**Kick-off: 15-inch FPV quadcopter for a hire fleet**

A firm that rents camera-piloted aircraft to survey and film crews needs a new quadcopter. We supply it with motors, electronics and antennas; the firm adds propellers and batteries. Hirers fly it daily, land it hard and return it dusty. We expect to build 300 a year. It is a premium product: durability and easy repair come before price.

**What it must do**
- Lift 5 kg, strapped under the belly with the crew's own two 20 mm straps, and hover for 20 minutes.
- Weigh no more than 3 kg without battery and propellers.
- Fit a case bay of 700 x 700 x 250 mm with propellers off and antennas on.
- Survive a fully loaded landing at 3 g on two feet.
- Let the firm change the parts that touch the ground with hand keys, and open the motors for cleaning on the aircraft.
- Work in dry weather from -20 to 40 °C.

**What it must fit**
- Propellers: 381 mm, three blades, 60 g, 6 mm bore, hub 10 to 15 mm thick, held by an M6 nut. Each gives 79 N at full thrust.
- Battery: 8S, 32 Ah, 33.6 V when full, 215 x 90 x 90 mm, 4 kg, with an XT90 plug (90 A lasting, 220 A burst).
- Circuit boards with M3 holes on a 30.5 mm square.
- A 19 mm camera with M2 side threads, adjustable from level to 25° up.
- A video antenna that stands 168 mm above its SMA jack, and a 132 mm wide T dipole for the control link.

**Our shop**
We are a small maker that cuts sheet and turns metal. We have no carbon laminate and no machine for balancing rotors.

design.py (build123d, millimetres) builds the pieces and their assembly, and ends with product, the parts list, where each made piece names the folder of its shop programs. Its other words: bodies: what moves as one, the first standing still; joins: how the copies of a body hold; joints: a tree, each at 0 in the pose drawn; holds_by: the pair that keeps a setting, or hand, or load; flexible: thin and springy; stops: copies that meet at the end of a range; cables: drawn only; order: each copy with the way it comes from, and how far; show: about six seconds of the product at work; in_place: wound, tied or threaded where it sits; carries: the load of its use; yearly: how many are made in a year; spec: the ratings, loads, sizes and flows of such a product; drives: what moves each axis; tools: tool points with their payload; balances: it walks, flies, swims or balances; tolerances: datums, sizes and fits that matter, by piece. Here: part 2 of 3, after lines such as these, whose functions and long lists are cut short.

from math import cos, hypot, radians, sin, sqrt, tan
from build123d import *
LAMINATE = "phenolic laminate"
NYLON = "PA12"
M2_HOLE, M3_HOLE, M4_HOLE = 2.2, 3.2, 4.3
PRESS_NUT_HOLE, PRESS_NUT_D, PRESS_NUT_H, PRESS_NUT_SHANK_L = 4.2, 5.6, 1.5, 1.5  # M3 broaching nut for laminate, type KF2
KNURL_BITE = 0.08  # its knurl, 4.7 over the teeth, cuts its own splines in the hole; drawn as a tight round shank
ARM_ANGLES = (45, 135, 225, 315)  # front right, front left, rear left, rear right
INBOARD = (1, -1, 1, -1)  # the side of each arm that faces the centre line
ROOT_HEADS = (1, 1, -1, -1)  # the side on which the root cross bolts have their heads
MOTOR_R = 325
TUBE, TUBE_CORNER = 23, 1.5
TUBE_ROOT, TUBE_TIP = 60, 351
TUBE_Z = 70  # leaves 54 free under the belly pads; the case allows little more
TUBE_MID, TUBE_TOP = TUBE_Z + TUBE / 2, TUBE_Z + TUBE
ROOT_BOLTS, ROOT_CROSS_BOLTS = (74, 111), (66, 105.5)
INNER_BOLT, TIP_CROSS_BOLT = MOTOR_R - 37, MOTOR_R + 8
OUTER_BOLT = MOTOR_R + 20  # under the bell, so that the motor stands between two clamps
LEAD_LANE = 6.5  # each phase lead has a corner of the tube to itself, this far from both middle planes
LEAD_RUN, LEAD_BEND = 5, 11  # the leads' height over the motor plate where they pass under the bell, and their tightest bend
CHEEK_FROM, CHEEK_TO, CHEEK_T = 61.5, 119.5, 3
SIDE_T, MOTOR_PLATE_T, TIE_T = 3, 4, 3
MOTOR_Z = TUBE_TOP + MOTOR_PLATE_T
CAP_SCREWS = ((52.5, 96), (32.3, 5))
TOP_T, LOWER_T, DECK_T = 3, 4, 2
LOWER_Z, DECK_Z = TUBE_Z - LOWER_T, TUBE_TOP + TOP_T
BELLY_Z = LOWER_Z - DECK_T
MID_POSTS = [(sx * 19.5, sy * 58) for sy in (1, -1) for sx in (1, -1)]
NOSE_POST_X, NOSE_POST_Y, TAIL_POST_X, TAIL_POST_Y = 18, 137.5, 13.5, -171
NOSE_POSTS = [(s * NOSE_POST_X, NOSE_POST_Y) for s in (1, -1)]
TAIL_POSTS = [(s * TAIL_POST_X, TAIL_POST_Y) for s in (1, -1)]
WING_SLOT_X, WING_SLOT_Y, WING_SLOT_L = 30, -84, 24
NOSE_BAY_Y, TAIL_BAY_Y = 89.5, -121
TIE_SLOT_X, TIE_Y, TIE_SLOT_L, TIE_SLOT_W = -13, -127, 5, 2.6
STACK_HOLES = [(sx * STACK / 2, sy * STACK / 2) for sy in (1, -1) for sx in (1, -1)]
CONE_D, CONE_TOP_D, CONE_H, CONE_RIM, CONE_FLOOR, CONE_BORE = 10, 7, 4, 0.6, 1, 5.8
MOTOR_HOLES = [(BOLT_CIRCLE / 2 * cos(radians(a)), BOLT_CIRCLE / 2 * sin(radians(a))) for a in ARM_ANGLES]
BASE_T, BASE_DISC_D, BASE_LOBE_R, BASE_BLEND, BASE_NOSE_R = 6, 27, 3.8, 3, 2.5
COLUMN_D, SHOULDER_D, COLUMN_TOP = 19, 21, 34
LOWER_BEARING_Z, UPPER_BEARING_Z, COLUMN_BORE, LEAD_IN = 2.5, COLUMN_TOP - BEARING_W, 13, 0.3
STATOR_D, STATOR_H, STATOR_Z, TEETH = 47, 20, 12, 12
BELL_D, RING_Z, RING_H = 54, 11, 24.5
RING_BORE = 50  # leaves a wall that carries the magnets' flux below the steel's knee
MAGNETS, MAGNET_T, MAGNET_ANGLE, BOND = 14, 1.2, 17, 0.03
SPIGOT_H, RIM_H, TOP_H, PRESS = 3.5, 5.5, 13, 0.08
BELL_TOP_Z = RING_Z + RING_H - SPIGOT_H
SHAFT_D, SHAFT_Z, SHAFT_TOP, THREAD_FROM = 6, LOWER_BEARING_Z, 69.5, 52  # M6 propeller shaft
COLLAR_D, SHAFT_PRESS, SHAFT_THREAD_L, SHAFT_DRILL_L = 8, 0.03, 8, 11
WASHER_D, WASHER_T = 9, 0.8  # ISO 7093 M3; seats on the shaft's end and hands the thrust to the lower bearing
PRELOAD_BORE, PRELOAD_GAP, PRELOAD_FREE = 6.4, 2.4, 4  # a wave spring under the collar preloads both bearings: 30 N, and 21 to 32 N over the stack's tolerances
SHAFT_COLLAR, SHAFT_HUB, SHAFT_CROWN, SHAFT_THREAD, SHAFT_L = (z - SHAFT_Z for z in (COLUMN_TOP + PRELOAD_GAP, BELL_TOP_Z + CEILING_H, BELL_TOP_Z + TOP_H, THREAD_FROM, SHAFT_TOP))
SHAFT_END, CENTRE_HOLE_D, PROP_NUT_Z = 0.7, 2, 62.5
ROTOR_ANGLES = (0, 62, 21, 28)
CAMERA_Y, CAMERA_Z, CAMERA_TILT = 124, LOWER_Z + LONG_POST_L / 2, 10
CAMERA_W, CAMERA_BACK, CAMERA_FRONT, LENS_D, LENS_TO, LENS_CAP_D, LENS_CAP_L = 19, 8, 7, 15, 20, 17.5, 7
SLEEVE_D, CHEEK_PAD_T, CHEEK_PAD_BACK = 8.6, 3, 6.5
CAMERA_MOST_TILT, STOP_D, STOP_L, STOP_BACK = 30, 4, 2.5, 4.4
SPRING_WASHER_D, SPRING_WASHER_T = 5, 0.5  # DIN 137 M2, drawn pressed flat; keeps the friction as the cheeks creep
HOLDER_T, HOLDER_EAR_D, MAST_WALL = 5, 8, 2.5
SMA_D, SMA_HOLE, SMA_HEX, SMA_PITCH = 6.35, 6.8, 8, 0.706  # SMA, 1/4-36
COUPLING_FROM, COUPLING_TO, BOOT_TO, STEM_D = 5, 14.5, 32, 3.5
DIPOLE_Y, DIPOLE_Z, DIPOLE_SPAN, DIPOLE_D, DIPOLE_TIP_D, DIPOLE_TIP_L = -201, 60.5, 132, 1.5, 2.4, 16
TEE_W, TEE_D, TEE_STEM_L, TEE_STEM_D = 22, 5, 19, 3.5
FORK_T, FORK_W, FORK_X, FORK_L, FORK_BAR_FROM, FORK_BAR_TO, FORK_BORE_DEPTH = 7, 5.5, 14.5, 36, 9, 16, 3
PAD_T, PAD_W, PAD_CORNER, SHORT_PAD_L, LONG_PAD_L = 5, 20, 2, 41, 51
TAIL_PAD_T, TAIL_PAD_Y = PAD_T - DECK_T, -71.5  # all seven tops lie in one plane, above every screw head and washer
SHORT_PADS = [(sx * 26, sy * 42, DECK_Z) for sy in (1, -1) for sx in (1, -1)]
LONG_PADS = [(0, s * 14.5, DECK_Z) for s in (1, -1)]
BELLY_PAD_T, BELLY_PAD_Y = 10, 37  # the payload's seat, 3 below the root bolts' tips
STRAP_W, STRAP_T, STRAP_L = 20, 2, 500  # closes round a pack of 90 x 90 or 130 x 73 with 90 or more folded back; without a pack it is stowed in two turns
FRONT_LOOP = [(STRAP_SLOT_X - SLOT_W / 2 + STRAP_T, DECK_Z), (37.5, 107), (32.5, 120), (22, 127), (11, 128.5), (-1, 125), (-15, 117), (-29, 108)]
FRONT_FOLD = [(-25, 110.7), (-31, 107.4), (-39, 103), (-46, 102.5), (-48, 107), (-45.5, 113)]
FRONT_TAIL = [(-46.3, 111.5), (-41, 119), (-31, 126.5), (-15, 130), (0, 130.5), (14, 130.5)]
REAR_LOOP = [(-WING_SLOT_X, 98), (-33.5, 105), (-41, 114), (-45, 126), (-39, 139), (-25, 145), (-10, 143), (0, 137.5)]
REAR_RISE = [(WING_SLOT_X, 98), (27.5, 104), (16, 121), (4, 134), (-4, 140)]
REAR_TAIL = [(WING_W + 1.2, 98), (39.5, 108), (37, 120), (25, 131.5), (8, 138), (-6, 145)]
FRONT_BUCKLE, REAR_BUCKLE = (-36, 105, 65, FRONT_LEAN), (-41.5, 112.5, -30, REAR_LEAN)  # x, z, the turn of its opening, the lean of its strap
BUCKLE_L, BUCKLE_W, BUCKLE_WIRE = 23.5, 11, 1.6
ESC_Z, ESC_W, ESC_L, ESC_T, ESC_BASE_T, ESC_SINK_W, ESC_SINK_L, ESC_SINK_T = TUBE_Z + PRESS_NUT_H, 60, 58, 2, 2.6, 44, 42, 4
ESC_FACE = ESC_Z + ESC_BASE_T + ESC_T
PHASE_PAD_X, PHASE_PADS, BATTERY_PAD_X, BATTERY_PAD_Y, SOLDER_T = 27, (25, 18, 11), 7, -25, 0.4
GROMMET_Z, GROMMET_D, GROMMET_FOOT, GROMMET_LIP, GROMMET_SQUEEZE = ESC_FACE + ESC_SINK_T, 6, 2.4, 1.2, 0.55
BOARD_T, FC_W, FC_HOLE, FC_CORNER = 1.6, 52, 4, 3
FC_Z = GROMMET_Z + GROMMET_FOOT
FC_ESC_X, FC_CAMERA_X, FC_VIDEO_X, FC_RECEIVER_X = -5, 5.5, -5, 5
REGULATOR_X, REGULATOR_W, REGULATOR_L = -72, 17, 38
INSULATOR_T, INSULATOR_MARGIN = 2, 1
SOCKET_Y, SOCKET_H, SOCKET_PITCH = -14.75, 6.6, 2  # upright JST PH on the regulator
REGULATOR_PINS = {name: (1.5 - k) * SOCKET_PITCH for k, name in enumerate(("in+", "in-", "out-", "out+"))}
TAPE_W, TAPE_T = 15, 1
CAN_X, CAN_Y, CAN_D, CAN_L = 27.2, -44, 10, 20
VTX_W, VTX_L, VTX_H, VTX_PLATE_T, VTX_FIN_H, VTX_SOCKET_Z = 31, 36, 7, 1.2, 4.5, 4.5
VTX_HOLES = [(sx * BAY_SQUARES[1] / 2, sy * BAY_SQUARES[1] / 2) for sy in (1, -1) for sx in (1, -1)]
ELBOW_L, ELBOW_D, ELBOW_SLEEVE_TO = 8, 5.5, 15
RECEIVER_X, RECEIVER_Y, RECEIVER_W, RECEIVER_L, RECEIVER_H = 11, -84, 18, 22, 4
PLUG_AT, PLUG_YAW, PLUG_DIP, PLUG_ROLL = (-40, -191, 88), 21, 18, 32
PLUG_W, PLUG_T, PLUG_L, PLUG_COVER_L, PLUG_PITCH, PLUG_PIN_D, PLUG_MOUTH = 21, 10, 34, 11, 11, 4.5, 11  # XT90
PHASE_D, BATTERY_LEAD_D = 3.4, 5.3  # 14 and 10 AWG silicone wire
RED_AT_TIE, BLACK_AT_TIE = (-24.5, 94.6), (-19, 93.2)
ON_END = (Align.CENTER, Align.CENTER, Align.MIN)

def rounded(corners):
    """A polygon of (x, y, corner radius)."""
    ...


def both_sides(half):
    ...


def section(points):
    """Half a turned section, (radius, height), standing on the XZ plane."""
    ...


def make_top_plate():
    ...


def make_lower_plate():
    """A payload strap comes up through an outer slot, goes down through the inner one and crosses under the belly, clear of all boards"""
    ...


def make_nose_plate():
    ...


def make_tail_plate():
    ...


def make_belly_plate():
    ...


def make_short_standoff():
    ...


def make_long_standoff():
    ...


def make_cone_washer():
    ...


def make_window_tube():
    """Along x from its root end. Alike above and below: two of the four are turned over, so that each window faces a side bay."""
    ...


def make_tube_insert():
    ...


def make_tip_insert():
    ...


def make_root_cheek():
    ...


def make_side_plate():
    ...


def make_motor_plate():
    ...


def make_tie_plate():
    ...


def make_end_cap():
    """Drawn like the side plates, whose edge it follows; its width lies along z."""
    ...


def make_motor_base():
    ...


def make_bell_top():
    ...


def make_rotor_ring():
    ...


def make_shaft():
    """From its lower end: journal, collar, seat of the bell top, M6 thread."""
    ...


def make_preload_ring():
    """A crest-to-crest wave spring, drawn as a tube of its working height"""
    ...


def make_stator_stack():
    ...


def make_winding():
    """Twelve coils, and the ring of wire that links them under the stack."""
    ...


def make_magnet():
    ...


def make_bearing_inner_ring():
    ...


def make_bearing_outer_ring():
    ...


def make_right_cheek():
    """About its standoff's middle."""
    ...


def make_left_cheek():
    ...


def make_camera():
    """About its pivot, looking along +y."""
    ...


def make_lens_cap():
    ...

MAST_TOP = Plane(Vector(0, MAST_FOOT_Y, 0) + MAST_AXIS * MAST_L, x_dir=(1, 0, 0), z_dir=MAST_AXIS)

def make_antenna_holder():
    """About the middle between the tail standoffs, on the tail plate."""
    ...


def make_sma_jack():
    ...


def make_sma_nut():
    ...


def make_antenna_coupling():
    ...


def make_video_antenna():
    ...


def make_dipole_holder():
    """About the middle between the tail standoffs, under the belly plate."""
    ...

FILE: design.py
def make_dipole():
    half, tip = DIPOLE_SPAN / 2, DIPOLE_SPAN / 2 - DIPOLE_TIP_L
    rod = [(half, 0, 0), (half, DIPOLE_TIP_D / 2, 1), (tip, DIPOLE_TIP_D / 2, 0), (tip, DIPOLE_D / 2, 0), (TEE_W / 2, DIPOLE_D / 2, 0), (TEE_W / 2, 1.5, 0), (3, TEE_D / 2, 0)]
    with BuildPart() as dipole:
        revolve(rounded(both_sides(rod)), Axis.X)
        with BuildSketch(Plane.XZ):
            Circle(TEE_STEM_D / 2)
        extrude(amount=-TEE_STEM_L)
    return dipole.part


# ---------------------------------------------------------------- battery deck

def pad(length, thickness):
    with BuildPart() as part:
        with BuildSketch():
            RectangleRounded(length, PAD_W, PAD_CORNER)
        extrude(amount=thickness)
    return part.part


def make_short_pad():
    return pad(SHORT_PAD_L, PAD_T)


def make_long_pad():
    return pad(LONG_PAD_L, PAD_T)


def make_tail_pad():
    return pad(SHORT_PAD_L, TAIL_PAD_T)


def make_belly_pad():
    return pad(SHORT_PAD_L, BELLY_PAD_T)


def webbing(points, start=None, end=None, layers=1):
    """The edge view of a run of strap through the points; start and end give its direction there."""
    line = Edge.make_spline([Vector(p) for p in points], [Vector(start or Vector(points[1]) - Vector(points[0])), Vector(end or Vector(points[-1]) - Vector(points[-2]))])
    steps = [k / (4 * len(points)) for k in range(4 * len(points) + 1)]
    left, right = ([line @ t + (line % t).cross(Vector(0, 0, side * layers * STRAP_T / 2)) for t in steps] for side in (1, -1))
    with BuildSketch(mode=Mode.PRIVATE) as sketch:
        with BuildLine():
            Spline(*left)
            Line(left[-1], right[-1])
            Spline(*right)
            Line(right[0], left[0])
        make_face()
    return sketch.sketch


def hoop(x, under, top, left=1, right=1, across=1):
    """The edge view of a strap that passes under a plate and rises at -x and x; left, right and across count its layers."""
    a, b, low = left * STRAP_T / 2, right * STRAP_T / 2, under - across * STRAP_T
    return rounded([(-x - a, top, 0), (-x - a, low, 2), (x + b, low, 2), (x + b, top, 0), (x - b, top, 0), (x - b, under, 0), (a - x, under, 0), (a - x, top, 0)])


def buckle_place(x, z, turn, lean):
    return Pos(x, (z - DECK_Z - DECK_T) * tan(radians(lean)), z) * Rot(0, turn, 0)


def strap(runs, buckle):
    ring_in_place = buckle_place(*buckle) * make_buckle()
    knee, half, rise = DECK_Z + DECK_T, STRAP_W / 2, 60
    sag = rise * tan(radians(buckle[-1]))
    with BuildPart() as part:
        with BuildSketch(Plane.XZ):
            for run in runs:
                add(run)
        extrude(amount=2 * STRAP_W, both=True)
        with BuildSketch(Plane.YZ):
            Polygon((-half, 0), (half, 0), (half, knee), (half + sag, knee + rise), (sag - half, knee + rise), (-half, knee), align=None)
        extrude(amount=rise, both=True, mode=Mode.INTERSECT)
        add(ring_in_place, mode=Mode.SUBTRACT)
    return part.part


def make_front_strap():
    x = FRONT_LOOP[0][0]
    return strap([hoop(x, TUBE_TOP, DECK_Z + 0.2, 2, 2, 2), webbing(FRONT_LOOP, start=(0, 1), layers=2), webbing(FRONT_FOLD), webbing(FRONT_TAIL),
                  webbing([(-x, DECK_Z), (-x + 1.5, 102), (-30, 108)], start=(0, 1), layers=2)], FRONT_BUCKLE)


def make_rear_strap():
    edge, top = REAR_TAIL[0][0], DECK_Z + DECK_T
    return strap([hoop(WING_SLOT_X, DECK_Z, top + 0.2, left=2), hoop(edge, DECK_Z - STRAP_T + 0.2, top + 0.2), webbing(REAR_LOOP, start=(0, 1), layers=2), webbing(REAR_RISE, start=(0, 1)),
                  webbing(REAR_TAIL, start=(0, 1)), webbing([(-edge, top), (-40.5, 104.5), (-47.5, 111.5)], start=(0, 1))], REAR_BUCKLE)


def make_buckle():
    with BuildPart() as buckle:
        with BuildSketch(mode=Mode.PRIVATE) as opening:
            RectangleRounded(BUCKLE_W, BUCKLE_L, 2.5)
        with BuildSketch(Plane.XZ):
            with Locations((BUCKLE_W / 2, 0)):
                Circle(BUCKLE_WIRE / 2)
        sweep(path=opening.sketch.wire())
    return buckle.part


# ---------------------------------------------------------------- electronics

def make_speed_controller():
    with BuildPart() as board:
        with BuildSketch(Plane.XY.offset(ESC_BASE_T)):
            RectangleRounded(ESC_W, ESC_L, 2)
        extrude(amount=ESC_T)
        with BuildSketch():
            RectangleRounded(ESC_SINK_W, ESC_SINK_L, 2)
        extrude(amount=ESC_BASE_T)
        with BuildSketch(Plane.XY.offset(ESC_BASE_T + ESC_T)):
            with Locations(*[(sx * PHASE_PAD_X, sy * y) for sx in (1, -1) for sy in (1, -1) for y in PHASE_PADS]):
                Rectangle(5, 5)
            with Locations((BATTERY_PAD_X, BATTERY_PAD_Y), (-BATTERY_PAD_X, BATTERY_PAD_Y)):
                Rectangle(11, 7)
            with Locations((-PHASE_PAD_X, 2), (-PHASE_PAD_X, -2)):
                Rectangle(4, 2.5)
        extrude(amount=SOLDER_T)
        with Locations((FC_ESC_X, ESC_L / 2 - 2.5, ESC_BASE_T + ESC_T)):
            Box(10, 5, 3, align=ON_END)  # eight-way signal socket
        with Locations(*STACK_HOLES):
            Hole(M3_HOLE / 2)
    return board.part


def make_controller_heat_sink():
    with BuildPart() as sink:
        with BuildSketch():
            RectangleRounded(ESC_SINK_W, ESC_SINK_L, 2)
        extrude(amount=ESC_SINK_T)
        with Locations((0, 0, ESC_SINK_T)):
            with GridLocations(3, 0, 8, 1):
                Box(1.6, ESC_SINK_L, ESC_SINK_T, mode=Mode.SUBTRACT)
        with Locations(*STACK_HOLES):
            Hole(M3_HOLE / 2)
    return sink.part


def make_flight_controller():
    with BuildPart() as board:
        with BuildSketch():
            RectangleRounded(FC_W, FC_W, FC_CORNER)
        extrude(amount=BOARD_T)
        with Locations(*STACK_HOLES):
            Hole(FC_HOLE / 2)
    return board.part


def make_grommet():
    r, neck, top = GROMMET_D / 2, FC_HOLE / 2, GROMMET_FOOT + BOARD_T
    with BuildPart() as grommet:
        revolve(section([(1.5, 0), (r, 0), (r, GROMMET_FOOT), (neck, GROMMET_FOOT), (neck, top), (r - 0.3, top), (r - 0.5, top + GROMMET_LIP), (1.5, top + GROMMET_LIP)]), Axis.Z)
    return grommet.part


def make_regulator_board():
    with BuildPart() as board:
        with BuildSketch():
            RectangleRounded(REGULATOR_W, REGULATOR_L, 1)
        extrude(amount=BOARD_T)
    return board.part


def make_mounting_tape():
    with BuildPart() as tape:
        Box(TAPE_W, RECEIVER_L, TAPE_T, align=ON_END)
    return tape.part


def make_insulating_pad():
    with BuildPart() as tape:
        Box(REGULATOR_W + 2 * INSULATOR_MARGIN, REGULATOR_L + 2 * INSULATOR_MARGIN, INSULATOR_T, align=ON_END)
    return tape.part


def make_capacitor():
    with BuildPart() as can:
        Cylinder(CAN_D / 2, CAN_L, align=ON_END)
        fillet(can.edges().filter_by(GeomType.CIRCLE), 0.6)
        with Locations((0, 0, CAN_L)):
            with PolarLocations(0, 2, 45, 180):
                Box(0.7 * CAN_D, 0.4, 0.5, mode=Mode.SUBTRACT)  # vent
    return can.part


def make_video_transmitter():
    with BuildPart() as case:
        with BuildSketch():
            RectangleRounded(VTX_W, VTX_L, 2)
        extrude(amount=VTX_H)
        with Locations(*[Location((x, y, 0), (180, 0, 0)) for x, y in VTX_HOLES]):
            Hole(2 / 2, 5)
        with Locations(Plane((0, -VTX_L / 2, VTX_SOCKET_Z), z_dir=(0, -1, 0))):
            Hole(1.2, 3)  # MMCX socket
        with Locations((-6, VTX_L / 2 + 1, VTX_SOCKET_Z)):
            Box(9, 2, 3)  # supply and video socket
    return case.part


def make_transmitter_heat_sink():
    with BuildPart() as sink:
        with BuildSketch():
            RectangleRounded(VTX_W, VTX_L, 2)
        extrude(amount=VTX_PLATE_T)
        with Locations((0, 0, VTX_PLATE_T)):
            with GridLocations(2.8, 0, 5, 1):
                Box(1, VTX_L - 4, VTX_FIN_H, align=ON_END)
    return sink.part


def make_pigtail_plug():
    """A right-angle MMCX plug, about the mouth of its socket."""
    with BuildPart() as plug:
        revolve(rounded([(0, 3, 0), (1.2, 3, 0), (1.2, 0, 0), (2, 0, 0), (2, -ELBOW_L + 3, 0), (ELBOW_D / 2, -ELBOW_L + 3, 0), (ELBOW_D / 2, -ELBOW_L - 3, 1), (0, -ELBOW_L - 3, 0)]), Axis.Y)
        with Locations((0, -ELBOW_L, 0)):
            Cylinder(1.8, ELBOW_D / 2 + 1, align=ON_END)
    return plug.part


def make_pigtail_sleeve():
    with BuildPart() as sleeve:
        Cylinder(1.7, ELBOW_SLEEVE_TO - ELBOW_D / 2 - 1, align=ON_END)
    return sleeve.part


def make_receiver():
    with BuildPart() as receiver:
        Box(RECEIVER_W, RECEIVER_L, RECEIVER_H, align=ON_END)
        fillet(receiver.edges().filter_by(Axis.Y), 1)
        with Locations((4, -6, RECEIVER_H)):
            Box(3, 7, 2, align=ON_END)  # the second, ceramic antenna
    return receiver.part


def plug_section(width, thickness):
    """XT90: two corners are cut off, so that it fits one way only."""
    w, t, cut = width / 2, thickness / 2, 0.3 * thickness
    return rounded([(-w, -t, 0.4), (w - cut, -t, 0), (w, cut - t, 0), (w, t - cut, 0), (w - cut, t, 0), (-w, t, 0.4)])


def make_battery_plug():
    """Along z from the end where the leads go in."""
    body, mouth = plug_section(PLUG_W, PLUG_T), plug_section(PLUG_W - 1.6, PLUG_T - 1.6)
    with BuildPart() as plug:
        with BuildSketch():
            SlotOverall(PLUG_W - 1.5, PLUG_T - 1.5)
        extrude(amount=PLUG_COVER_L / 2)
        with BuildSketch(Plane.XY.offset(PLUG_COVER_L / 2)):
            RectangleRounded(PLUG_W + 0.6, PLUG_T + 0.6, 3.5)
        extrude(amount=PLUG_COVER_L / 2)
        extrude(Plane.XY.offset(PLUG_COVER_L) * body, PLUG_L - PLUG_COVER_L)
        extrude(Plane.XY.offset(PLUG_L) * mouth, -PLUG_MOUTH, mode=Mode.SUBTRACT)
        with Locations((0, 0, PLUG_COVER_L + 4)):
            with GridLocations(0, PLUG_T, 1, 2):
                Box(12, 1, 5, mode=Mode.SUBTRACT)  # finger grips
        with GridLocations(PLUG_PITCH, 0, 2, 1):
            Hole(PLUG_PIN_D / 2)
    return plug.part


def make_plug_pin():
    with BuildPart() as pin:
        Cylinder(PLUG_PIN_D / 2, PLUG_L - 1, align=ON_END)
        chamfer(pin.faces().sort_by(Axis.Z)[-1].edges(), 0.5)
        with Locations((0, 0, PLUG_L - 1)):
            Hole(1, 8)
            Box(0.5, PLUG_PIN_D, 14, mode=Mode.SUBTRACT)
    return pin.part


def make_cable_tie():
    """Through the tail plate, over its edge and round both battery leads."""
    top, r = DECK_Z + DECK_T, BATTERY_LEAD_D / 2
    left, low = RED_AT_TIE[0] - r, BLACK_AT_TIE[1] - r
    inside = rounded([(TIE_SLOT_X - 1.3, top, 0), (left, top, 2.6), (left, low + 1.2, 2.4), (BLACK_AT_TIE[0], low - 0.1, 3), (TIE_SLOT_X - 1.3, low - 0.1, 2.6)])
    with BuildPart() as tie:
        with BuildSketch(Plane.XZ):
            offset(inside, 1)
            add(inside, mode=Mode.SUBTRACT)
        extrude(amount=1.25, both=True)
        with Locations((TIE_SLOT_X - 1, 0, top)):
            Box(4, 4.5, 3.4, align=ON_END)
    return tie.part


# ---------------------------------------------------------------- standard fasteners

def screw(d, length, head, key, socket_depth):
    """head: its half section above the bearing face, from the shank outward."""
    with BuildPart() as part:
        revolve(section([(0, -length), (0.38 * d, -length), (d / 2, 0.12 * d - length), *head, (0, head[-1][1])]), Axis.Z)
        with BuildSketch(Plane.XY.offset(head[-1][1])):
            RegularPolygon(key / 2, 6, major_radius=False)
        extrude(amount=-socket_depth, mode=Mode.SUBTRACT)
    return part.part


def make_cap_screw(length, d=3, head_d=5.5, key=2.5):
    return screw(d, length, [(d / 2, 0), (head_d / 2, 0), (head_d / 2, 0.9 * d), (head_d / 2 - 0.08 * d, d)], key, 0.55 * d)


def make_button_screw(length):
    return screw(3, length, [(1.5, 0), (2.85, 0), (2.85, 0.25), (2.6, 0.66), (2, 1.25), (1.25, 1.65)], 2, 1.05)


def make_motor_screw():
    return screw(4, 10, [(2, -2.48), (4.48, 0)], 2.5, 1.8)


def make_flush_screw():
    return screw(3, 35, [(1.5, -1.86), (3.36, 0)], 2, 1.1)


def nut(d, flats, height, collar):
    """With a nylon insert in its collar."""
    corner = flats / sqrt(3)
    with BuildPart() as part:
        with BuildSketch():
            RegularPolygon(corner, 6)
        extrude(amount=height)
        bevel = 0.14 * height
        revolve(section([(0, 0), (flats / 2, 0), (corner + 0.01, bevel), (corner + 0.01, height - bevel), (flats / 2, height), (0, height)]), Axis.Z, mode=Mode.INTERSECT)
        revolve(section([(0, height), (0.47 * flats, height), (0.47 * flats, height + collar / 2), (0.4 * flats, height + collar), (0, height + collar)]), Axis.Z)
        Hole(d / 2)
    return part.part


def make_lock_nut():
    return nut(3, 5.5, 2.4, 1.6)


def make_propeller_nut():
    return nut(6, 10, 5.2, 1.8)


def make_press_nut():
    knurl, body = (PRESS_NUT_HOLE + KNURL_BITE) / 2, PRESS_NUT_D / 2
    with BuildPart() as part:
        revolve(section([(1.5, -PRESS_NUT_SHANK_L), (knurl - 0.2, -PRESS_NUT_SHANK_L), (knurl, 0.2 - PRESS_NUT_SHANK_L), (knurl, 0), (body, 0), (body, PRESS_NUT_H), (1.5, PRESS_NUT_H)]), Axis.Z)
    return part.part


def make_spring_washer():
    with BuildPart() as washer:
        Cylinder(SPRING_WASHER_D / 2, SPRING_WASHER_T, align=ON_END)
        Hole(M2_HOLE / 2)
    return washer.part


def make_washer():
    with BuildPart() as washer:
        Cylinder(WASHER_D / 2, WASHER_T, align=ON_END)
        Hole(M3_HOLE / 2)
    return washer.part


# ---------------------------------------------------------------- places

UP, DOWN, UPRIGHT = Rot(0, 0, 0), Rot(180, 0, 0), Rot(90, 0, 0)
ARMS = [Rot(0, 0, a) for a in ARM_ANGLES]
MOTORS = [arm * Pos(MOTOR_R, 0, MOTOR_Z) for arm in ARMS]
ROTORS = [Pos(motor.position) * Rot(0, 0, a) for motor, a in zip(MOTORS, ROTOR_ANGLES)]
CAMERA = Pos(0, CAMERA_Y, CAMERA_Z) * Rot(CAMERA_TILT, 0, 0)
PIVOTS = [CAMERA * Pos(s * (CAMERA_W / 2 + CHEEK_PAD_T), 0, 0) * Rot(0, 90 * s, 0) for s in (1, -1)]
HOLDER = Pos(0, TAIL_POST_Y, DECK_Z + DECK_T)
MAST = HOLDER * MAST_TOP.location
ELBOW = Pos(0, TAIL_BAY_Y - VTX_L / 2, LOWER_Z + VTX_SOCKET_Z)
PLUG = Pos(PLUG_AT) * Rot(0, 0, -PLUG_YAW) * Rot(90 + PLUG_DIP, 0, 0) * Rot(0, 0, 90 - PLUG_ROLL)


def across(r, side, half_width, z):
    """On an arm's side, with z pointing away from the arm."""
    return Pos(r, side * half_width, z) * Rot(-90 * side, 0, 0)


def flank(r, side, thickness, z):
    """Where a plate stands against a tube's side."""
    return Pos(r, side * TUBE / 2 + thickness * (side > 0), z) * UPRIGHT


def point(place, *local):
    return [round(v, 2) for v in (place * Pos(*local)).position]


def way(place, *local):
    return [round(v, 4) for v in (place * Pos(*local)).position - place.position]


if __name__ == "__main__":
    short_post, long_post, cone, insert, cheek = make_short_standoff(), make_long_standoff(), make_cone_washer(), make_tube_insert(), make_root_cheek()
    tip_insert, window_tube, side_plate, motor_plate, tie_plate, end_cap = make_tip_insert(), make_window_tube(), make_side_plate(), make_motor_plate(), make_tie_plate(), make_end_cap()
    base, stack, winding, bell_top, rotor_ring, shaft, magnet = make_motor_base(), make_stator_stack(), make_winding(), make_bell_top(), make_rotor_ring(), make_shaft(), make_magnet()
    inner_ring, outer_ring, short_pad, long_pad = make_bearing_inner_ring(), make_bearing_outer_ring(), make_short_pad(), make_long_pad()
    buckle, grommet, belly_pad, capacitor, plug_pin = make_buckle(), make_grommet(), make_belly_pad(), make_capacitor(), make_plug_pin()
    bolt, root_bolt, small_screw, motor_screw, flush_screw = make_cap_screw(35), make_cap_screw(40), make_cap_screw(6, 2, 3.8, 1.5), make_motor_screw(), make_flush_screw()
    button = {length: make_button_screw(length) for length in (6, 8, 12, 25, 32)}
    lock_nut, propeller_nut, press_nut, washer, preload_ring = make_lock_nut(), make_propeller_nut(), make_press_nut(), make_washer(), make_preload_ring()
    cheek_face, side_face = TUBE / 2 + CHEEK_T, TUBE / 2 + SIDE_T
    assembly = Compound(children=[
        Pos(0, 0, LOWER_Z) * make_lower_plate(),  # Lower plate-1
        Pos(0, 0, TUBE_TOP) * make_top_plate(),  # Top plate-1
        Pos(0, 0, BELLY_Z) * make_belly_plate(),  # Belly plate-1
        Pos(0, 0, DECK_Z) * make_nose_plate(),  # Nose plate-1
        Pos(0, 0, DECK_Z) * make_tail_plate(),  # Tail plate-1
        *[arm * Pos(TUBE_ROOT, 0, TUBE_MID) * (UP if side > 0 else DOWN) * window_tube for arm, side in zip(ARMS, INBOARD)],  # Window tube
        *[arm * Pos(TUBE_ROOT, 0, TUBE_MID) * insert for arm in ARMS],  # Tube insert
        *[arm * Pos(TUBE_TIP, 0, TUBE_MID) * Rot(0, 0, 180) * tip_insert for arm in ARMS],  # Tip insert
        *[arm * flank(CHEEK_FROM, side, CHEEK_T, TUBE_MID) * cheek for arm in ARMS for side in (1, -1)],  # Root cheek
        *[arm * flank(MOTOR_R, side, SIDE_T, 0) * side_plate for arm in ARMS for side in (1, -1)],  # Side plate
        *[arm * Pos(MOTOR_R, 0, TUBE_TOP) * motor_plate for arm in ARMS],  # Motor plate
        *[arm * Pos(MOTOR_R, 0, TUBE_Z - TIE_T) * tie_plate for arm in ARMS],  # Tie plate
        *[arm * Pos(MOTOR_R, 0, 0) * UPRIGHT * end_cap for arm in ARMS],  # End cap
        *[arm * across(MOTOR_R + x, 1, -TUBE / 2, z) * short_post for arm in ARMS for x, z in CAP_SCREWS],  # Short standoff
        *[Pos(x, y, TUBE_Z) * short_post for x, y in MID_POSTS],  # Short standoff
        *[Pos(x, y, LOWER_Z) * long_post for x, y in NOSE_POSTS + TAIL_POSTS],  # Long standoff
        *[arm * Pos(r, 0, DECK_Z) * cone for arm in ARMS for r in ROOT_BOLTS],  # Cone washer
        *[arm * Pos(r, 0, DECK_Z + CONE_FLOOR) * root_bolt for arm in ARMS for r in ROOT_BOLTS],  # Root bolt
        *[arm * Pos(r, 0, LOWER_Z) * DOWN * press_nut for arm in ARMS for r in ROOT_BOLTS],  # Press nut
        *[arm * Pos(OUTER_BOLT, 0, MOTOR_Z) * press_nut for arm in ARMS],  # Press nut
        *[Pos(x, y, TUBE_Z) * press_nut for x, y in STACK_HOLES],  # Press nut
        *[arm * Pos(INNER_BOLT, 0, TUBE_Z - TIE_T) * DOWN * press_nut for arm in ARMS],  # Press nut
        *[arm * Pos(OUTER_BOLT, 0, TUBE_Z - TIE_T) * DOWN * button[32] for arm in ARMS],  # Mount screw
        *[arm * Pos(INNER_BOLT, 0, MOTOR_Z) * flush_screw for arm in ARMS],  # Flush screw
        *[arm * across(r, side, cheek_face, TUBE_MID) * bolt for arm, side in zip(ARMS, ROOT_HEADS) for r in ROOT_CROSS_BOLTS],  # Cross bolt
        *[arm * across(TIP_CROSS_BOLT, side, side_face, TUBE_MID) * bolt for arm, side in zip(ARMS, INBOARD)],  # Cross bolt
        *[arm * across(r, -side, cheek_face, TUBE_MID) * lock_nut for arm, side in zip(ARMS, ROOT_HEADS) for r in ROOT_CROSS_BOLTS],  # Lock nut
        *[arm * across(TIP_CROSS_BOLT, -side, side_face, TUBE_MID) * lock_nut for arm, side in zip(ARMS, INBOARD)],  # Lock nut
        *[Pos(x, y, FC_Z + BOARD_T + GROMMET_LIP - GROMMET_SQUEEZE) * lock_nut for x, y in STACK_HOLES],  # Lock nut
        *[arm * across(MOTOR_R + x, side, side_face, z) * button[8] for arm in ARMS for side in (1, -1) for x, z in CAP_SCREWS],  # Short screw
        *[Pos(x, y, z) * turn * button[8] for z, turn in ((BELLY_Z, DOWN), (DECK_Z + DECK_T, UP)) for x, y in NOSE_POSTS],  # Short screw
        *[Pos(x, y, z) * turn * button[12] for z, turn in ((BELLY_Z, DOWN), (DECK_Z + DECK_T, UP)) for x, y in MID_POSTS],  # Long screw
        *[Pos(x, y, z) * turn * button[12] for z, turn in ((BELLY_Z - FORK_T + FORK_BORE_DEPTH, DOWN), (DECK_Z + DECK_T + HOLDER_T, UP)) for x, y in TAIL_POSTS],  # Long screw
        *[motor * base for motor in MOTORS],  # Motor base
        *[motor * Pos(0, 0, STATOR_Z) * stack for motor in MOTORS],  # Stator stack
        *[motor * Pos(0, 0, STATOR_Z) * winding for motor in MOTORS],  # Stator winding
        *[motor * Pos(0, 0, z) * outer_ring for motor in MOTORS for z in (LOWER_BEARING_Z, UPPER_BEARING_Z)],  # Bearing outer ring
        *[motor * Pos(0, 0, z) * inner_ring for motor in MOTORS for z in (LOWER_BEARING_Z, UPPER_BEARING_Z)],  # Bearing inner ring
        *[motor * Pos(x, y, -MOTOR_PLATE_T) * DOWN * motor_screw for motor in MOTORS for x, y in MOTOR_HOLES],  # Motor screw
        *[rotor * Pos(0, 0, SHAFT_Z) * shaft for rotor in ROTORS],  # Shaft
        *[rotor * Pos(0, 0, BELL_TOP_Z) * bell_top for rotor in ROTORS],  # Bell top

        *[rotor * Pos(0, 0, RING_Z) * rotor_ring for rotor in ROTORS],  # Rotor ring
        *[rotor * Pos(0, 0, BELL_TOP_Z - STATOR_H) * Rot(0, 0, 360 * k / MAGNETS) * magnet for rotor in ROTORS for k in range(MAGNETS)],  # Magnet
        *[rotor * Pos(0, 0, COLUMN_TOP) * preload_ring for rotor in ROTORS],  # Preload ring
        *[rotor * Pos(0, 0, LOWER_BEARING_Z - WASHER_T) * washer for rotor in ROTORS],  # Shaft washer
        *[rotor * Pos(0, 0, LOWER_BEARING_Z - WASHER_T) * DOWN * button[6] for rotor in ROTORS],  # Shaft screw
        *[rotor * Pos(0, 0, PROP_NUT_Z) * propeller_nut for rotor in ROTORS],  # Propeller nut
        Pos(NOSE_POST_X, NOSE_POST_Y, CAMERA_Z) * make_right_cheek(),  # Right cheek-1
        Pos(-NOSE_POST_X, NOSE_POST_Y, CAMERA_Z) * make_left_cheek(),  # Left cheek-1
        CAMERA * make_camera(),  # Camera-1
        CAMERA * Pos(0, LENS_TO + 1 - LENS_CAP_L, 0) * Rot(-90, 0, 0) * make_lens_cap(),  # Lens cap-1
        *[pivot * make_spring_washer() for pivot in PIVOTS],  # Spring washer
        *[pivot * Pos(0, 0, SPRING_WASHER_T) * small_screw for pivot in PIVOTS],  # Small screw
        *[Pos(x, TAIL_BAY_Y + y, BELLY_Z) * DOWN * small_screw for x, y in VTX_HOLES],  # Small screw
        HOLDER * make_antenna_holder(),  # Antenna holder-1
        MAST * make_sma_jack(),  # SMA jack-1
        MAST * make_sma_nut(),  # SMA nut-1
        MAST * make_antenna_coupling(),  # Antenna coupling-1
        MAST * make_video_antenna(),  # Video antenna-1
        Pos(0, TAIL_POST_Y, BELLY_Z) * make_dipole_holder(),  # Dipole holder-1
        Pos(0, DIPOLE_Y, DIPOLE_Z) * make_dipole(),  # Dipole-1
        *[Pos(at) * short_pad for at in SHORT_PADS],  # Short pad
        *[Pos(at) * long_pad for at in LONG_PADS],  # Long pad
        Pos(0, TAIL_PAD_Y, DECK_Z + DECK_T) * make_tail_pad(),  # Tail pad-1
        *[Pos(0, s * BELLY_PAD_Y, BELLY_Z) * DOWN * belly_pad for s in (1, -1)],  # Belly pad
        Pos(0, 0, 0) * make_front_strap(),  # Front strap-1
        Pos(0, WING_SLOT_Y, 0) * make_rear_strap(),  # Rear strap-1
        buckle_place(*FRONT_BUCKLE) * buckle,  # Front buckle-1
        Pos(0, WING_SLOT_Y, 0) * buckle_place(*REAR_BUCKLE) * buckle,  # Rear buckle-1
        *[Pos(x, y, BELLY_Z) * DOWN * button[25] for x, y in STACK_HOLES],  # Stack screw
        Pos(0, 0, ESC_Z) * make_speed_controller(),  # Speed controller-1
        Pos(0, 0, ESC_FACE) * make_controller_heat_sink(),  # Controller heat sink-1
        *[Pos(x, y, GROMMET_Z) * grommet for x, y in STACK_HOLES],  # Grommet
        Pos(0, 0, FC_Z) * make_flight_controller(),  # Flight controller-1
        *[Pos(s * CAN_X, CAN_Y, TUBE_Z + CAN_D / 2) * UPRIGHT * capacitor for s in (1, -1)],  # Capacitor
        Pos(RECEIVER_X, RECEIVER_Y, LOWER_Z) * make_mounting_tape(),  # Mounting tape-1
        Pos(REGULATOR_X, 0, TUBE_Z) * make_insulating_pad(),  # Insulating pad-1
        Pos(REGULATOR_X, 0, TUBE_Z + INSULATOR_T) * make_regulator_board(),  # Regulator board-1
        Pos(RECEIVER_X, RECEIVER_Y, LOWER_Z + TAPE_T) * make_receiver(),  # Receiver-1
        Pos(0, TAIL_BAY_Y, LOWER_Z) * make_video_transmitter(),  # Video transmitter-1
        Pos(0, TAIL_BAY_Y, LOWER_Z + VTX_H) * make_transmitter_heat_sink(),  # Transmitter heat sink-1
        ELBOW * make_pigtail_plug(),  # Pigtail plug-1
        ELBOW * Pos(0, -ELBOW_L, ELBOW_D / 2 + 1) * make_pigtail_sleeve(),  # Pigtail sleeve-1
        PLUG * make_battery_plug(),  # Battery plug-1
        *[PLUG * Pos(s * PLUG_PITCH / 2, 0, 0) * plug_pin for s in (1, -1)],  # Plug pin
        Pos(0, TIE_Y, 0) * make_cable_tie(),  # Cable tie-1
    ])


# ---------------------------------------------------------------- product

def copies(name, *numbers):
    return [f"{name}-{n}" for n in numbers]


def of_arm(name, arm, each=1, first=0):
    """The copies of a piece that belong to one arm."""
    return copies(name, *range(first + each * arm + 1, first + each * (arm + 1) + 1))


def put(names, source=(0, 0, 1), travel=40, **more):
    return {"put": names if isinstance(names, list) else [names], "from": list(source), "travel": travel, **more}


def thread(male, d, pitch, start, end):
    return {"male": male, "d": d, "pitch": pitch, "from": list(start), "to": list(end)}


def locked(screws, threads):
    return [[screw, part, "glue"] for screw, part in zip(screws, threads)]


def made(name, material, finish, **more):
    return {name: {"folder": name.lower().replace(" ", "_"), "material": material, "finish": finish, **more}}


def cable(d, finish, points, start=None, end=None, last_on="frame"):
    points = [Vector(*p) for p in points]
    ways = [(a - b).normalized() + (b - c).normalized() for a, b, c in zip(points[2:], points[1:], points)]
    ways = [Vector(*start) if start else points[1] - points[0], *ways, Vector(*end) if end else points[-1] - points[-2]]
    bodies = ["frame"] * (len(points) - 1) + [last_on]
    return {"d": d, "finish": finish, "through": [[body, [round(v, 2) for v in p], [round(v, 3) for v in w.normalized()]] for body, p, w in zip(bodies, points, ways)]}


def phase_lead(arm, k):
    """From the winding out between the horns and low under the bell, down inside the cap, back through a corner of the tube to the controller."""
    place, s = ARMS[arm], INBOARD[arm]
    y, z = s * LEAD_LANE * (1, -1, -1)[k], TUBE_MID + LEAD_LANE * (-1, 1, -1)[k]
    start, top = (1 - k) * 3.6 * s, MOTOR_Z + LEAD_RUN
    r, turn = (top - z) / 2, TUBE_TIP + 3
    bend = [(turn + r, (start + y) / 2, z + r, 0, -1), (turn, y, z, -1, 0)]
    if z > TUBE_MID:  # the upper lead swings wider than its drop, and rises into its corner from below
        wide = turn + 6
        bend = [(wide, 0, top, 1, 0), (wide + LEAD_BEND, 0, top - LEAD_BEND, 0, -1), (wide, y / 3, top - 2 * LEAD_BEND, -1, 0), (wide - 2 * LEAD_BEND, y, z, -1, 0)]
    local = [(MOTOR_R + 16, start, MOTOR_Z + BASE_T + 1.75, 1, 0), (turn, start, top, 1, 0), *bend, (TUBE_ROOT - 1, y, z, -1, 0)]
    through = [["frame", point(place, *p[:3]), way(place, p[3], 0, p[4])] for p in local]
    sx, sy = (1 if v > 0 else -1 for v in way(place, 1, 0, 0)[:2])
    pad = [sx * PHASE_PAD_X, sy * PHASE_PADS[k], ESC_FACE + SOLDER_T + PHASE_D / 2]
    return {"d": PHASE_D, "finish": BLACK, "through": [*through, ["frame", pad, [-0.5 * sx, -0.87 * sy, 0]]]}


def arm_steps(i):
    """One arm with its motor, built on the bench."""
    n, out, left = i + 1, way(ARMS[i], 1, 0, 0), way(ARMS[i], 0, 1, 0)
    side = {1: left, -1: [-v for v in left]}
    below = (0, 0, -1)
    bearings = list(zip(of_arm("Bearing outer ring", i, 2), of_arm("Bearing inner ring", i, 2)))
    plates, cap_screws, cheeks = of_arm("Side plate", i, 2), of_arm("Short screw", i, 4), of_arm("Root cheek", i, 2)
    return [
        # The magnets go in together, on a slotted mandrel. Each bonded bell is balanced in two planes to G6.3, with epoxy putty in the gaps between the magnets
        {"group": f"bell {n}", "steps": [put(f"Bell top-{n}"), put(f"Shaft-{n}", below, 80), put(f"Rotor ring-{n}", below, 60), put(of_arm("Magnet", i, MAGNETS), below, 60),
                                        put(f"Preload ring-{n}", below, 60)]},
        {"group": f"motor plate {n}", "steps": [put(f"Motor plate-{n}"), put(f"Press nut-{8 + n}", travel=10)]},
        {"group": f"tie plate {n}", "steps": [put(f"Tie plate-{n}"), put(f"Press nut-{16 + n}", below, 10)]},
        {"group": f"motor {n}", "steps": [
            put(f"Motor base-{n}"), put(list(bearings[0]), below, 15), put(list(bearings[1]), travel=15), put([f"Stator stack-{n}", f"Stator winding-{n}"]),
            put(f"@bell {n}", travel=50), put(f"Shaft washer-{n}", below, 15), put(f"Shaft screw-{n}", below, 15), put(f"Propeller nut-{n}", travel=15),
            put(f"@motor plate {n}", below, 15), put(of_arm("Motor screw", i, 4), below, 15)]},
        {"group": f"arm {n}", "steps": [  # the motor's leads go through the bare tube, and the inserts follow
            put(f"Window tube-{n}"), put(f"@motor {n}"), put(f"Tube insert-{n}", [-v for v in out], 70), put(f"Tip insert-{n}", out, 90),
            put(f"@tie plate {n}", below), put(f"Mount screw-{n}", below), put(f"Flush screw-{n}"),
            put(plates[0], side[1]), put(of_arm("Short standoff", i, 2), side[-1]), put(cap_screws[:2], side[1]), put(f"End cap-{n}", side[-1]),
            put(plates[1], side[-1]), put(cap_screws[2:], side[-1]), put(f"Cross bolt-{8 + n}", side[INBOARD[i]]), put(f"Lock nut-{8 + n}", side[-INBOARD[i]]),
            put(cheeks[0], side[1]), put(cheeks[1], side[-1]), put(of_arm("Cross bolt", i, 2), side[ROOT_HEADS[i]]), put(of_arm("Lock nut", i, 2), side[-ROOT_HEADS[i]])]}]


CARBON, PRINTED, BELOW = "#3b3b3d plastic", "#39393b plastic", (0, 0, -1)
RED, BLACK, YELLOW, BLUE, WHITE = "#d9363e plastic", "#1c1e20 plastic", "#d8c030 plastic", "#3058b0 plastic", "#e8e8e8 plastic"
ROTOR_NAMES = ("front right rotor", "front left rotor", "rear left rotor", "rear right rotor")
STATOR = "wound brushless motor stator 4720, 12 slots, 480 KV, 83 A"
ESC = "four-channel brushless speed controller, 8S 33.6 V, 100 A, 120 A burst, with heat sink"
VTX = "video transmitter 4.9-6.2 GHz, 3 W, 12 V, with heat sink"
PIGTAIL = "coaxial pigtail's right-angle MMCX plug"
ANTENNA = "video antenna 5.8 GHz RHCP, SMA"
XT90 = "battery plug XT90, 90 A, 220 A burst"
STRAP = f"hook-and-loop strap {STRAP_W} x {STRAP_L}, woven, with steel buckle"
MAST_WAY, LENS_WAY = way(MAST, 0, 0, 1), way(CAMERA, 0, 1, 0)
PAD_TOP, FC_PLUG_Z, REGULATOR_TOP = ESC_FACE + SOLDER_T, FC_Z + BOARD_T + 1.5, TUBE_Z + INSULATOR_T + BOARD_T
VTX_SOCKET = (-6, TAIL_BAY_Y + VTX_L / 2 + 2, LOWER_Z + VTX_SOCKET_Z)
ON_REGULATOR = {name: (REGULATOR_X + x, SOCKET_Y, REGULATOR_TOP + SOCKET_H) for name, x in REGULATOR_PINS.items()}

product = {
    "name": "15-inch FPV quadcopter",
    "yearly": 300,
    "pieces": {
        **{k: v for name in ("Lower plate", "Top plate", "Belly plate", "Nose plate", "Tail plate", "Root cheek", "Side plate", "Motor plate", "Tie plate")
           for k, v in made(name, LAMINATE, CARBON).items()},
        **made("Window tube", LAMINATE, "#464648 plastic"),
        **{k: v for name in ("Right cheek", "Left cheek", "Antenna holder", "Dipole holder") for k, v in made(name, NYLON, PRINTED).items()},
        **made("Tube insert", "PA6-GF30", "black plastic"),
        **made("Tip insert", "PA6-GF30", "black plastic"),
        **made("End cap", "TPU", PRINTED),
        **made("Short standoff", "aluminium 6061-T6", "black anodised"),
        **made("Long standoff", "aluminium 6061-T6", "black anodised"),
        **made("Cone washer", "aluminium 6061-T6", "orange anodised"),
        **made("Motor base", "aluminium 6061-T6", "red anodised"),
        **made("Bell top", "aluminium 7075-T6", "#74777b anodised"),
        **made("Rotor ring", "mild steel S235", "#2e2e30 paint"),
        **made("Shaft", "stainless steel 420", "stainless steel", threads=[thread(True, 6, 1, (0, 0, SHAFT_THREAD), (0, 0, SHAFT_L))]),
        **{k: v for name in ("Short pad", "Long pad", "Tail pad", "Belly pad") for k, v in made(name, "rubber", "#4a4a4c plastic").items()},
        **made("Flight controller", "FR4", "black plastic"),
        **made("Regulator board", "FR4", "black plastic"),
        "Stator stack": {"bought": STATOR, "material": "electrical steel", "finish": "#3f6b58 paint", "grams": 138},
        "Stator winding": {"bought": STATOR, "material": "copper", "finish": "copper", "grams": 56},
        "Magnet": {"bought": f"arc magnet N52SH, {STATOR_H} x 7.4 x {MAGNET_T}", "material": "neodymium", "finish": "nickel", "grams": 1.3},
        "Bearing outer ring": {"bought": "BEARING 696"},  # to be ordered as 696 ZZ MC5; one of normal clearance binds in its seat
        "Bearing inner ring": {"bought": "BEARING 696"},
        "Root bolt": {"bought": "ISO4762 M3x40", "finish": "blackened steel"},
        "Cross bolt": {"bought": "ISO4762 M3x35", "finish": "blackened steel"},
        "Mount screw": {"bought": "ISO7380 M3x32", "finish": "stainless steel"},
        "Flush screw": {"bought": "ISO10642 M3x35", "finish": "stainless steel"},
        "Stack screw": {"bought": "ISO7380 M3x25", "finish": "stainless steel"},
        "Long screw": {"bought": "ISO7380 M3x12", "finish": "stainless steel"},
        "Short screw": {"bought": "ISO7380 M3x8", "finish": "stainless steel"},
        "Shaft screw": {"bought": "ISO7380 M3x6", "finish": "stainless steel"},
        "Small screw": {"bought": "ISO4762 M2x6", "finish": "stainless steel"},
        "Motor screw": {"bought": "ISO10642 M4x10", "finish": "blackened steel"},
        "Lock nut": {"bought": "ISO10511 M3", "finish": "stainless steel"},
        "Press nut": {"bought": "knurled broaching nut M3 for laminate, KF2-M3", "material": "stainless steel", "finish": "stainless steel", "grams": 0.3,
                      "threads": [thread(False, 3, 0.5, (0, 0, PRESS_NUT_H), (0, 0, -PRESS_NUT_SHANK_L))]},
        "Propeller nut": {"bought": "ISO7040 M6", "finish": "stainless steel"},
        "Shaft washer": {"bought": "large or penny washer ISO7093 M3, 9 x 0.8, zinc steel", "material": "mild steel", "finish": "zinc steel", "grams": 0.35},
        "Spring washer": {"bought": "DIN137 M2"},
        "Preload ring": {"bought": f"crest-to-crest wave spring {PRELOAD_BORE} x {COLLAR_D}, free height {PRELOAD_FREE}, 30 N at {PRELOAD_GAP}, 19 N/mm",
                         "material": "stainless spring steel 301", "finish": "stainless steel", "grams": 0.1},
        "Camera": {"bought": "FPV camera, 19 mm micro, 1500 TVL, 5 V", "material": "aluminium", "finish": "dark grey paint", "grams": 9,
                   "threads": [thread(False, 2, 0.4, (s * CAMERA_W / 2, 0, 0), (s * (CAMERA_W / 2 - 4), 0, 0)) for s in (1, -1)]},
        "Lens cap": {"bought": "push-on lens cap 15 mm", "material": "rubber", "finish": "#505052 plastic", "grams": 0.6},
        "SMA jack": {"bought": "coaxial pigtail's SMA bulkhead jack", "material": "brass", "finish": "brass", "grams": 3, "threads": [thread(True, SMA_D, SMA_PITCH, (0, 0, -1), (0, 0, 9))]},
        "SMA nut": {"bought": "SMA panel nut 1/4-36 with washer", "material": "brass", "finish": "brass", "grams": 0.6, "threads": [thread(False, SMA_D, SMA_PITCH, (0, 0, 0), (0, 0, 2.6))]},
        "Antenna coupling": {"bought": ANTENNA, "material": "brass", "finish": "brass", "grams": 3, "threads": [thread(False, SMA_D, SMA_PITCH, (0, 0, COUPLING_FROM), (0, 0, COUPLING_FROM + 4))]},
        "Video antenna": {"bought": ANTENNA, "material": "PC", "finish": "#434345 plastic", "grams": 12},
        "Dipole": {"bought": "T dipole antenna 915 MHz", "material": "TPE", "finish": "black plastic", "grams": 3},
        "Front strap": {"bought": STRAP, "material": "fabric", "finish": "black fabric", "grams": 15},
        "Front buckle": {"bought": STRAP, "material": "steel", "finish": "nickel", "grams": 1},
        "Rear strap": {"bought": STRAP, "material": "fabric", "finish": "black fabric", "grams": 15},
        "Rear buckle": {"bought": STRAP, "material": "steel", "finish": "nickel", "grams": 1},
        "Speed controller": {"bought": ESC, "material": "FR4", "finish": "black plastic", "grams": 42},
        "Controller heat sink": {"bought": ESC, "material": "aluminium", "finish": "black anodised", "grams": 16},
        "Grommet": {"bought": "silicone damping grommet M3 for a 4 mm board hole", "material": "silicone", "finish": BLUE, "grams": 0.1},
        "Capacitor": {"bought": "low-ESR electrolytic capacitor 470 uF 50 V, 10 x 20", "material": "aluminium", "finish": "#20242c plastic", "grams": 3},
        "Mounting tape": {"bought": "double-sided foam mounting pad 15 x 22 x 1", "material": "foam", "finish": "black foam", "grams": 0.2},
        "Insulating pad": {"bought": "double-sided closed-cell foam mounting pad 19 x 40 x 2", "material": "foam", "finish": "black foam", "grams": 0.8},
        "Receiver": {"bought": "diversity radio receiver 915 MHz, 5 V, sleeved", "material": "FR4", "finish": "black plastic", "grams": 3},
        "Video transmitter": {"bought": VTX, "material": "aluminium", "finish": "black anodised", "grams": 17,
                              "threads": [thread(False, 2, 0.4, (x, y, 0), (x, y, 5)) for x, y in VTX_HOLES]},
        "Transmitter heat sink": {"bought": VTX, "material": "aluminium", "finish": "orange anodised", "grams": 6},
        "Pigtail plug": {"bought": PIGTAIL, "material": "brass", "finish": "brass", "grams": 1.5},
        "Pigtail sleeve": {"bought": PIGTAIL, "material": "PVC", "finish": "black plastic", "grams": 0.2},
        "Battery plug": {"bought": XT90, "material": "PA6", "finish": "#f0b83c plastic", "grams": 5},
        "Plug pin": {"bought": XT90, "material": "brass", "finish": "brass", "grams": 2.5},
        "Cable tie": {"bought": "cable tie 2.5 x 100, nylon, 80 N", "material": "pa66", "finish": "black plastic", "grams": 0.3, "flexible": True},
    },
    "bodies": {
        "frame": ["Lower plate-1"],
        **{name: [*[f"{piece}-{i + 1}" for piece in ("Shaft", "Bell top", "Rotor ring", "Preload ring", "Shaft washer", "Shaft screw", "Propeller nut")],
                  *of_arm("Magnet", i, MAGNETS), *of_arm("Bearing inner ring", i, 2)] for i, name in enumerate(ROTOR_NAMES)},
        "camera": ["Camera-1", "Lens cap-1", "Small screw-1", "Small screw-2", "Spring washer-1", "Spring washer-2"],
    },
    "joins": [
        *[[f"{a}-{n}", f"{b}-{n}", how] for n in range(1, 5)
          for a, b, how in (("Shaft", "Bell top", "press"), ("Rotor ring", "Bell top", "press"), ("Stator stack", "Motor base", "glue"))],
        *[[magnet, f"Rotor ring-{i + 1}", "glue"] for i in range(4) for magnet in of_arm("Magnet", i, MAGNETS)],
        *[[bearing, f"Motor base-{i + 1}", how] for i in range(4) for bearing in of_arm("Bearing outer ring", i, 2) for how in ("press", "glue")],
        *[[f"Press nut-{n}", "Lower plate-1", "press"] for n in (*range(1, 9), *range(13, 17))],
        *[[f"Press nut-{8 + n}", f"Motor plate-{n}", "press"] for n in range(1, 5)],
        *[[f"Press nut-{16 + n}", f"Tie plate-{n}", "press"] for n in range(1, 5)],
        *[[name, "Top plate-1", "glue"] for name in copies("Short pad", 1, 2, 3, 4) + copies("Long pad", 1, 2)],
        ["Tail pad-1", "Tail plate-1", "glue"], *[[name, "Belly plate-1", "glue"] for name in copies("Belly pad", 1, 2)],
        ["Insulating pad-1", "Lower plate-1", "glue"], ["Regulator board-1", "Insulating pad-1", "glue"],
        ["Mounting tape-1", "Belly plate-1", "glue"], ["Receiver-1", "Mounting tape-1", "glue"],
        *[[name, "Lower plate-1", "glue"] for name in copies("Capacitor", 1, 2)],
        ["Lens cap-1", "Camera-1", "press"], ["Dipole-1", "Dipole holder-1", "snap"], ["Cable tie-1", "Tail plate-1", "tie"],
        ["Pigtail plug-1", "Video transmitter-1", "press"],  # an MMCX plug snaps in by its own spring ring
        ["Front strap-1", "Top plate-1", "tie"], ["Rear strap-1", "Tail plate-1", "tie"],  # threaded through slots and closed by hook and loop
        *[join for i in range(4) for join in (
            *locked(of_arm("Shaft screw", i), of_arm("Shaft", i)), *locked(of_arm("Motor screw", i, 4), of_arm("Motor base", i) * 4),
            *locked(of_arm("Root bolt", i, 2), of_arm("Press nut", i, 2)), *locked(of_arm("Mount screw", i), of_arm("Press nut", i, first=8)),
            *locked(of_arm("Flush screw", i), of_arm("Press nut", i, first=16)), *locked(of_arm("Short screw", i, 4), of_arm("Short standoff", i, 2) * 2))],
        *locked(copies("Stack screw", 1, 2, 3, 4), copies("Press nut", 13, 14, 15, 16)),
        *locked(copies("Short screw", 17, 18, 19, 20), copies("Long standoff", 1, 2) * 2),
        *locked(copies("Long screw", *range(1, 13)), copies("Short standoff", 9, 10, 11, 12) * 2 + copies("Long standoff", 3, 4) * 2),
        *locked(copies("Small screw", *range(1, 7)), ["Camera-1"] * 2 + ["Video transmitter-1"] * 4),
    ],
    "tolerances": {  # the steel ring stays tight on the aluminium spigot down to -20 C
        "Bell top": {"features": [{"at": [(RING_BORE + PRESS) / 2, 0, SPIGOT_H / 2], "size": "js7"}]},
        "Rotor ring": {"features": [{"at": [RING_BORE / 2, 0, RING_H - SPIGOT_H / 2], "size": "JS7"}]},
    },
    "joints": [
        *[{"name": name, "type": "hinge", "on": "frame", "moves": name, "at": point(motor, 0, 0, STATOR_Z), "axis": [0, 0, 1]} for name, motor in zip(ROTOR_NAMES, MOTORS)],
        {"name": "camera tilt", "type": "hinge", "on": "frame", "moves": "camera", "at": [0, CAMERA_Y, CAMERA_Z], "axis": [1, 0, 0],
         "range": [-CAMERA_TILT, CAMERA_MOST_TILT - CAMERA_TILT], "holds_by": ["Camera-1", "Right cheek-1"]},
    ],
    "stops": [{"joint": "camera tilt", "at": at, "between": ["Camera-1", "Right cheek-1"]} for at in (-CAMERA_TILT, CAMERA_MOST_TILT - CAMERA_TILT)],
    # Direct drive, 480 KV: 0.02 N m an ampere, 40 A lasting and 83 A peak; 16,100 rpm unloaded at 33.6 V.
    "drives": [{"joint": name, "by": [f"Stator stack-{i + 1}", f"Rotor ring-{i + 1}"], "rated": 0.8, "peak": 1.65, "speed": 96600, "brake": False}
               for i, name in enumerate(ROTOR_NAMES)],
    "tools": [{"on": "Belly plate-1", "at": [0, 0, BELLY_Z], "payload_kg": 5}],  # strapped against the belly pads with two 20 mm straps that come with the payload
    "carries": [{"on": ["Lower plate-1"], "newtons": 50}, {"on": copies("Long pad", 1, 2), "newtons": 40}],  # the payload, and an 8S 32 Ah battery of about 215 x 90 x 90
    "balances": True,
    # Rails: battery 16.8 to 33.6 V, by the XT90 plug and two 10 AWG leads to the speed controller and its capacitors. The drives' ratings hold for each motor, not for all at once:
    #   the flight controller reads the speed controller's shunt and holds their sum to 90 A lasting and 220 A for two seconds. Hover with battery and payload takes about 65 A.
    #   At 29 V under load the flight controller tells the pilot, in the camera picture, to land.
    #   12 V 2 A from the regulator board, behind a keyed plug and a 3 A fuse; 5 V 3 A from the flight controller, behind a 2 A fuse. Both inlets have a surge diode.
    #   Receiver and 3.3 V hang on the 5 V rail and on USB through a diode each. The motors' feed has no fuse, as is usual on such aircraft.
    #   The eight-way harness that feeds the flight controller and commands the speed controller is drawn as one thin round cable
    # Each motor: one channel of the speed controller (100 A for 83 A peak), three 14 AWG leads through its arm; back-EMF sensing, no encoder, no brake.
    # Camera: 5 V and video on the flight controller's J3. Video transmitter: 12 V from the regulator board, video and control from J4, coaxial lead to the SMA jack.
    # Receiver: 5 V and serial link on J5, coaxial lead to the dipole. Disarming or loss of the link stops the motors; the plug is the only isolator.
    "cables": [
        *[phase_lead(arm, k) for arm in range(4) for k in range(3)],
        cable(BATTERY_LEAD_D, RED, [(-BATTERY_PAD_X, BATTERY_PAD_Y, PAD_TOP + BATTERY_LEAD_D / 2), (-8, -58, 82), (-17, -98, 89), (RED_AT_TIE[0], TIE_Y, RED_AT_TIE[1]),
                                             point(PLUG, -PLUG_PITCH / 2, 0, 0)], (0, -1, 0), way(PLUG, 0, 0, 1)),
        cable(BATTERY_LEAD_D, BLACK, [(BATTERY_PAD_X, BATTERY_PAD_Y, PAD_TOP + BATTERY_LEAD_D / 2), (2, -58, 82), (-10, -98, 88), (BLACK_AT_TIE[0], TIE_Y, BLACK_AT_TIE[1]),
                                               (-27, -158, 93), point(PLUG, PLUG_PITCH / 2, 0, 0)], (0, -1, 0), way(PLUG, 0, 0, 1)),
        *[cable(1.4, finish, [(s * CAN_X, CAN_Y, TUBE_Z + CAN_D / 2 + rise), *bends, (pad_x + 4 * s, BATTERY_PAD_Y - 3, PAD_TOP + 0.7)], (0, 1, 0), (0, 1, 0))
          for s, rise, pad_x, finish, bends in ((1, 2.5, BATTERY_PAD_X, BLACK, [(18, -36, 77)]), (1, -2.5, -BATTERY_PAD_X, RED, [(19, -37.5, 73.5), (1, -36, 76)]),
                                                (-1, 2.5, -BATTERY_PAD_X, RED, [(-18, -36, 77)]), (-1, -2.5, BATTERY_PAD_X, BLACK, [(-19, -37.5, 73.5), (-1, -36, 73.5)]))],
        cable(1, "grey plastic", [(FC_ESC_X, ESC_L / 2, ESC_FACE + 1.5), (FC_ESC_X, 35, (ESC_FACE + 1.5 + FC_PLUG_Z) / 2), (FC_ESC_X, FC_W / 2, FC_PLUG_Z)], (0, 1, 0), (0, -1, 0)),
        *[cable(1, finish, [(FC_CAMERA_X + x, FC_W / 2, FC_PLUG_Z), (4 + x, 60, 88), (2 * x, 92, 91), point(CAMERA, x, -CAMERA_BACK - 2, 5)], (0, 1, 0), LENS_WAY, "camera")
          for x, finish in ((-1, RED), (0, BLACK), (1, YELLOW))],
        *[cable(1.4, finish, [(-PHASE_PAD_X, y, PAD_TOP + 0.7), (-45, y - 5, 81), (ON_REGULATOR[pad][0] + 8, SOCKET_Y + 3, 87 - y / 2), ON_REGULATOR[pad]], (-1, 0, 0), (0, 0, -1))
          for y, pad, finish in ((2, "in+", RED), (-2, "in-", BLACK))],
        *[cable(1.4, finish, [ON_REGULATOR[pad], (ON_REGULATOR[pad][0] + 7, SOCKET_Y - 4, 87.5 - x), (-50, -19 + x, 84), (-35, -21 + x, 88), (-18 + x, -39, 87), (-13.5, -58, 87.5 + x), (-16, -69, 80 + x), (-11 + x, -86, 73.5),
                              (VTX_SOCKET[0] - 2 + x, *VTX_SOCKET[1:])], (0, 0, 1), (0, -1, 0))
          for x, pad, finish in ((-0.8, "out+", RED), (0.8, "out-", BLACK))],
        *[cable(1, finish, [(FC_VIDEO_X + x, -FC_W / 2, FC_PLUG_Z), (-3 + x, -48, 87), (-3.5 + x, -61, 78), (-3 + x, -78, 74), (VTX_SOCKET[0] + 2 + x, *VTX_SOCKET[1:])], (0, -1, 0), (0, -1, 0))
          for x, finish in ((-1, YELLOW), (0, BLACK), (1, BLUE))],
        *[cable(1, finish, [(FC_RECEIVER_X + x, -FC_W / 2, FC_PLUG_Z), (10 + x, -46, 85), (RECEIVER_X + x, -62, 75), (RECEIVER_X + x, RECEIVER_Y + RECEIVER_L / 2, LOWER_Z + TAPE_T + RECEIVER_H / 2)], (0, -1, 0), (0, -1, -0.3))
          for x, finish in ((-1.5, RED), (-0.5, BLACK), (0.5, WHITE), (1.5, YELLOW))],
        cable(2.2, "#d9a896 plastic", [point(ELBOW, 0, -ELBOW_L, ELBOW_SLEEVE_TO), (0, -148, 94), (0, -157, 101.5), (0, -171, 101.5), point(MAST, 0, 0, -12)], (0, 0, 1), MAST_WAY),
        cable(1.2, BLACK, [(RECEIVER_X, RECEIVER_Y - RECEIVER_L / 2, LOWER_Z + TAPE_T + RECEIVER_H / 2), (RECEIVER_X, -102, 75.5), (10, -122, 82), (6, -146, 76), (0.5, -156.5, 65),
                                    (0, -168, DIPOLE_Z), (0, DIPOLE_Y + TEE_STEM_L, DIPOLE_Z)], (0, -1, 0.3), (0, -1, 0)),
    ],
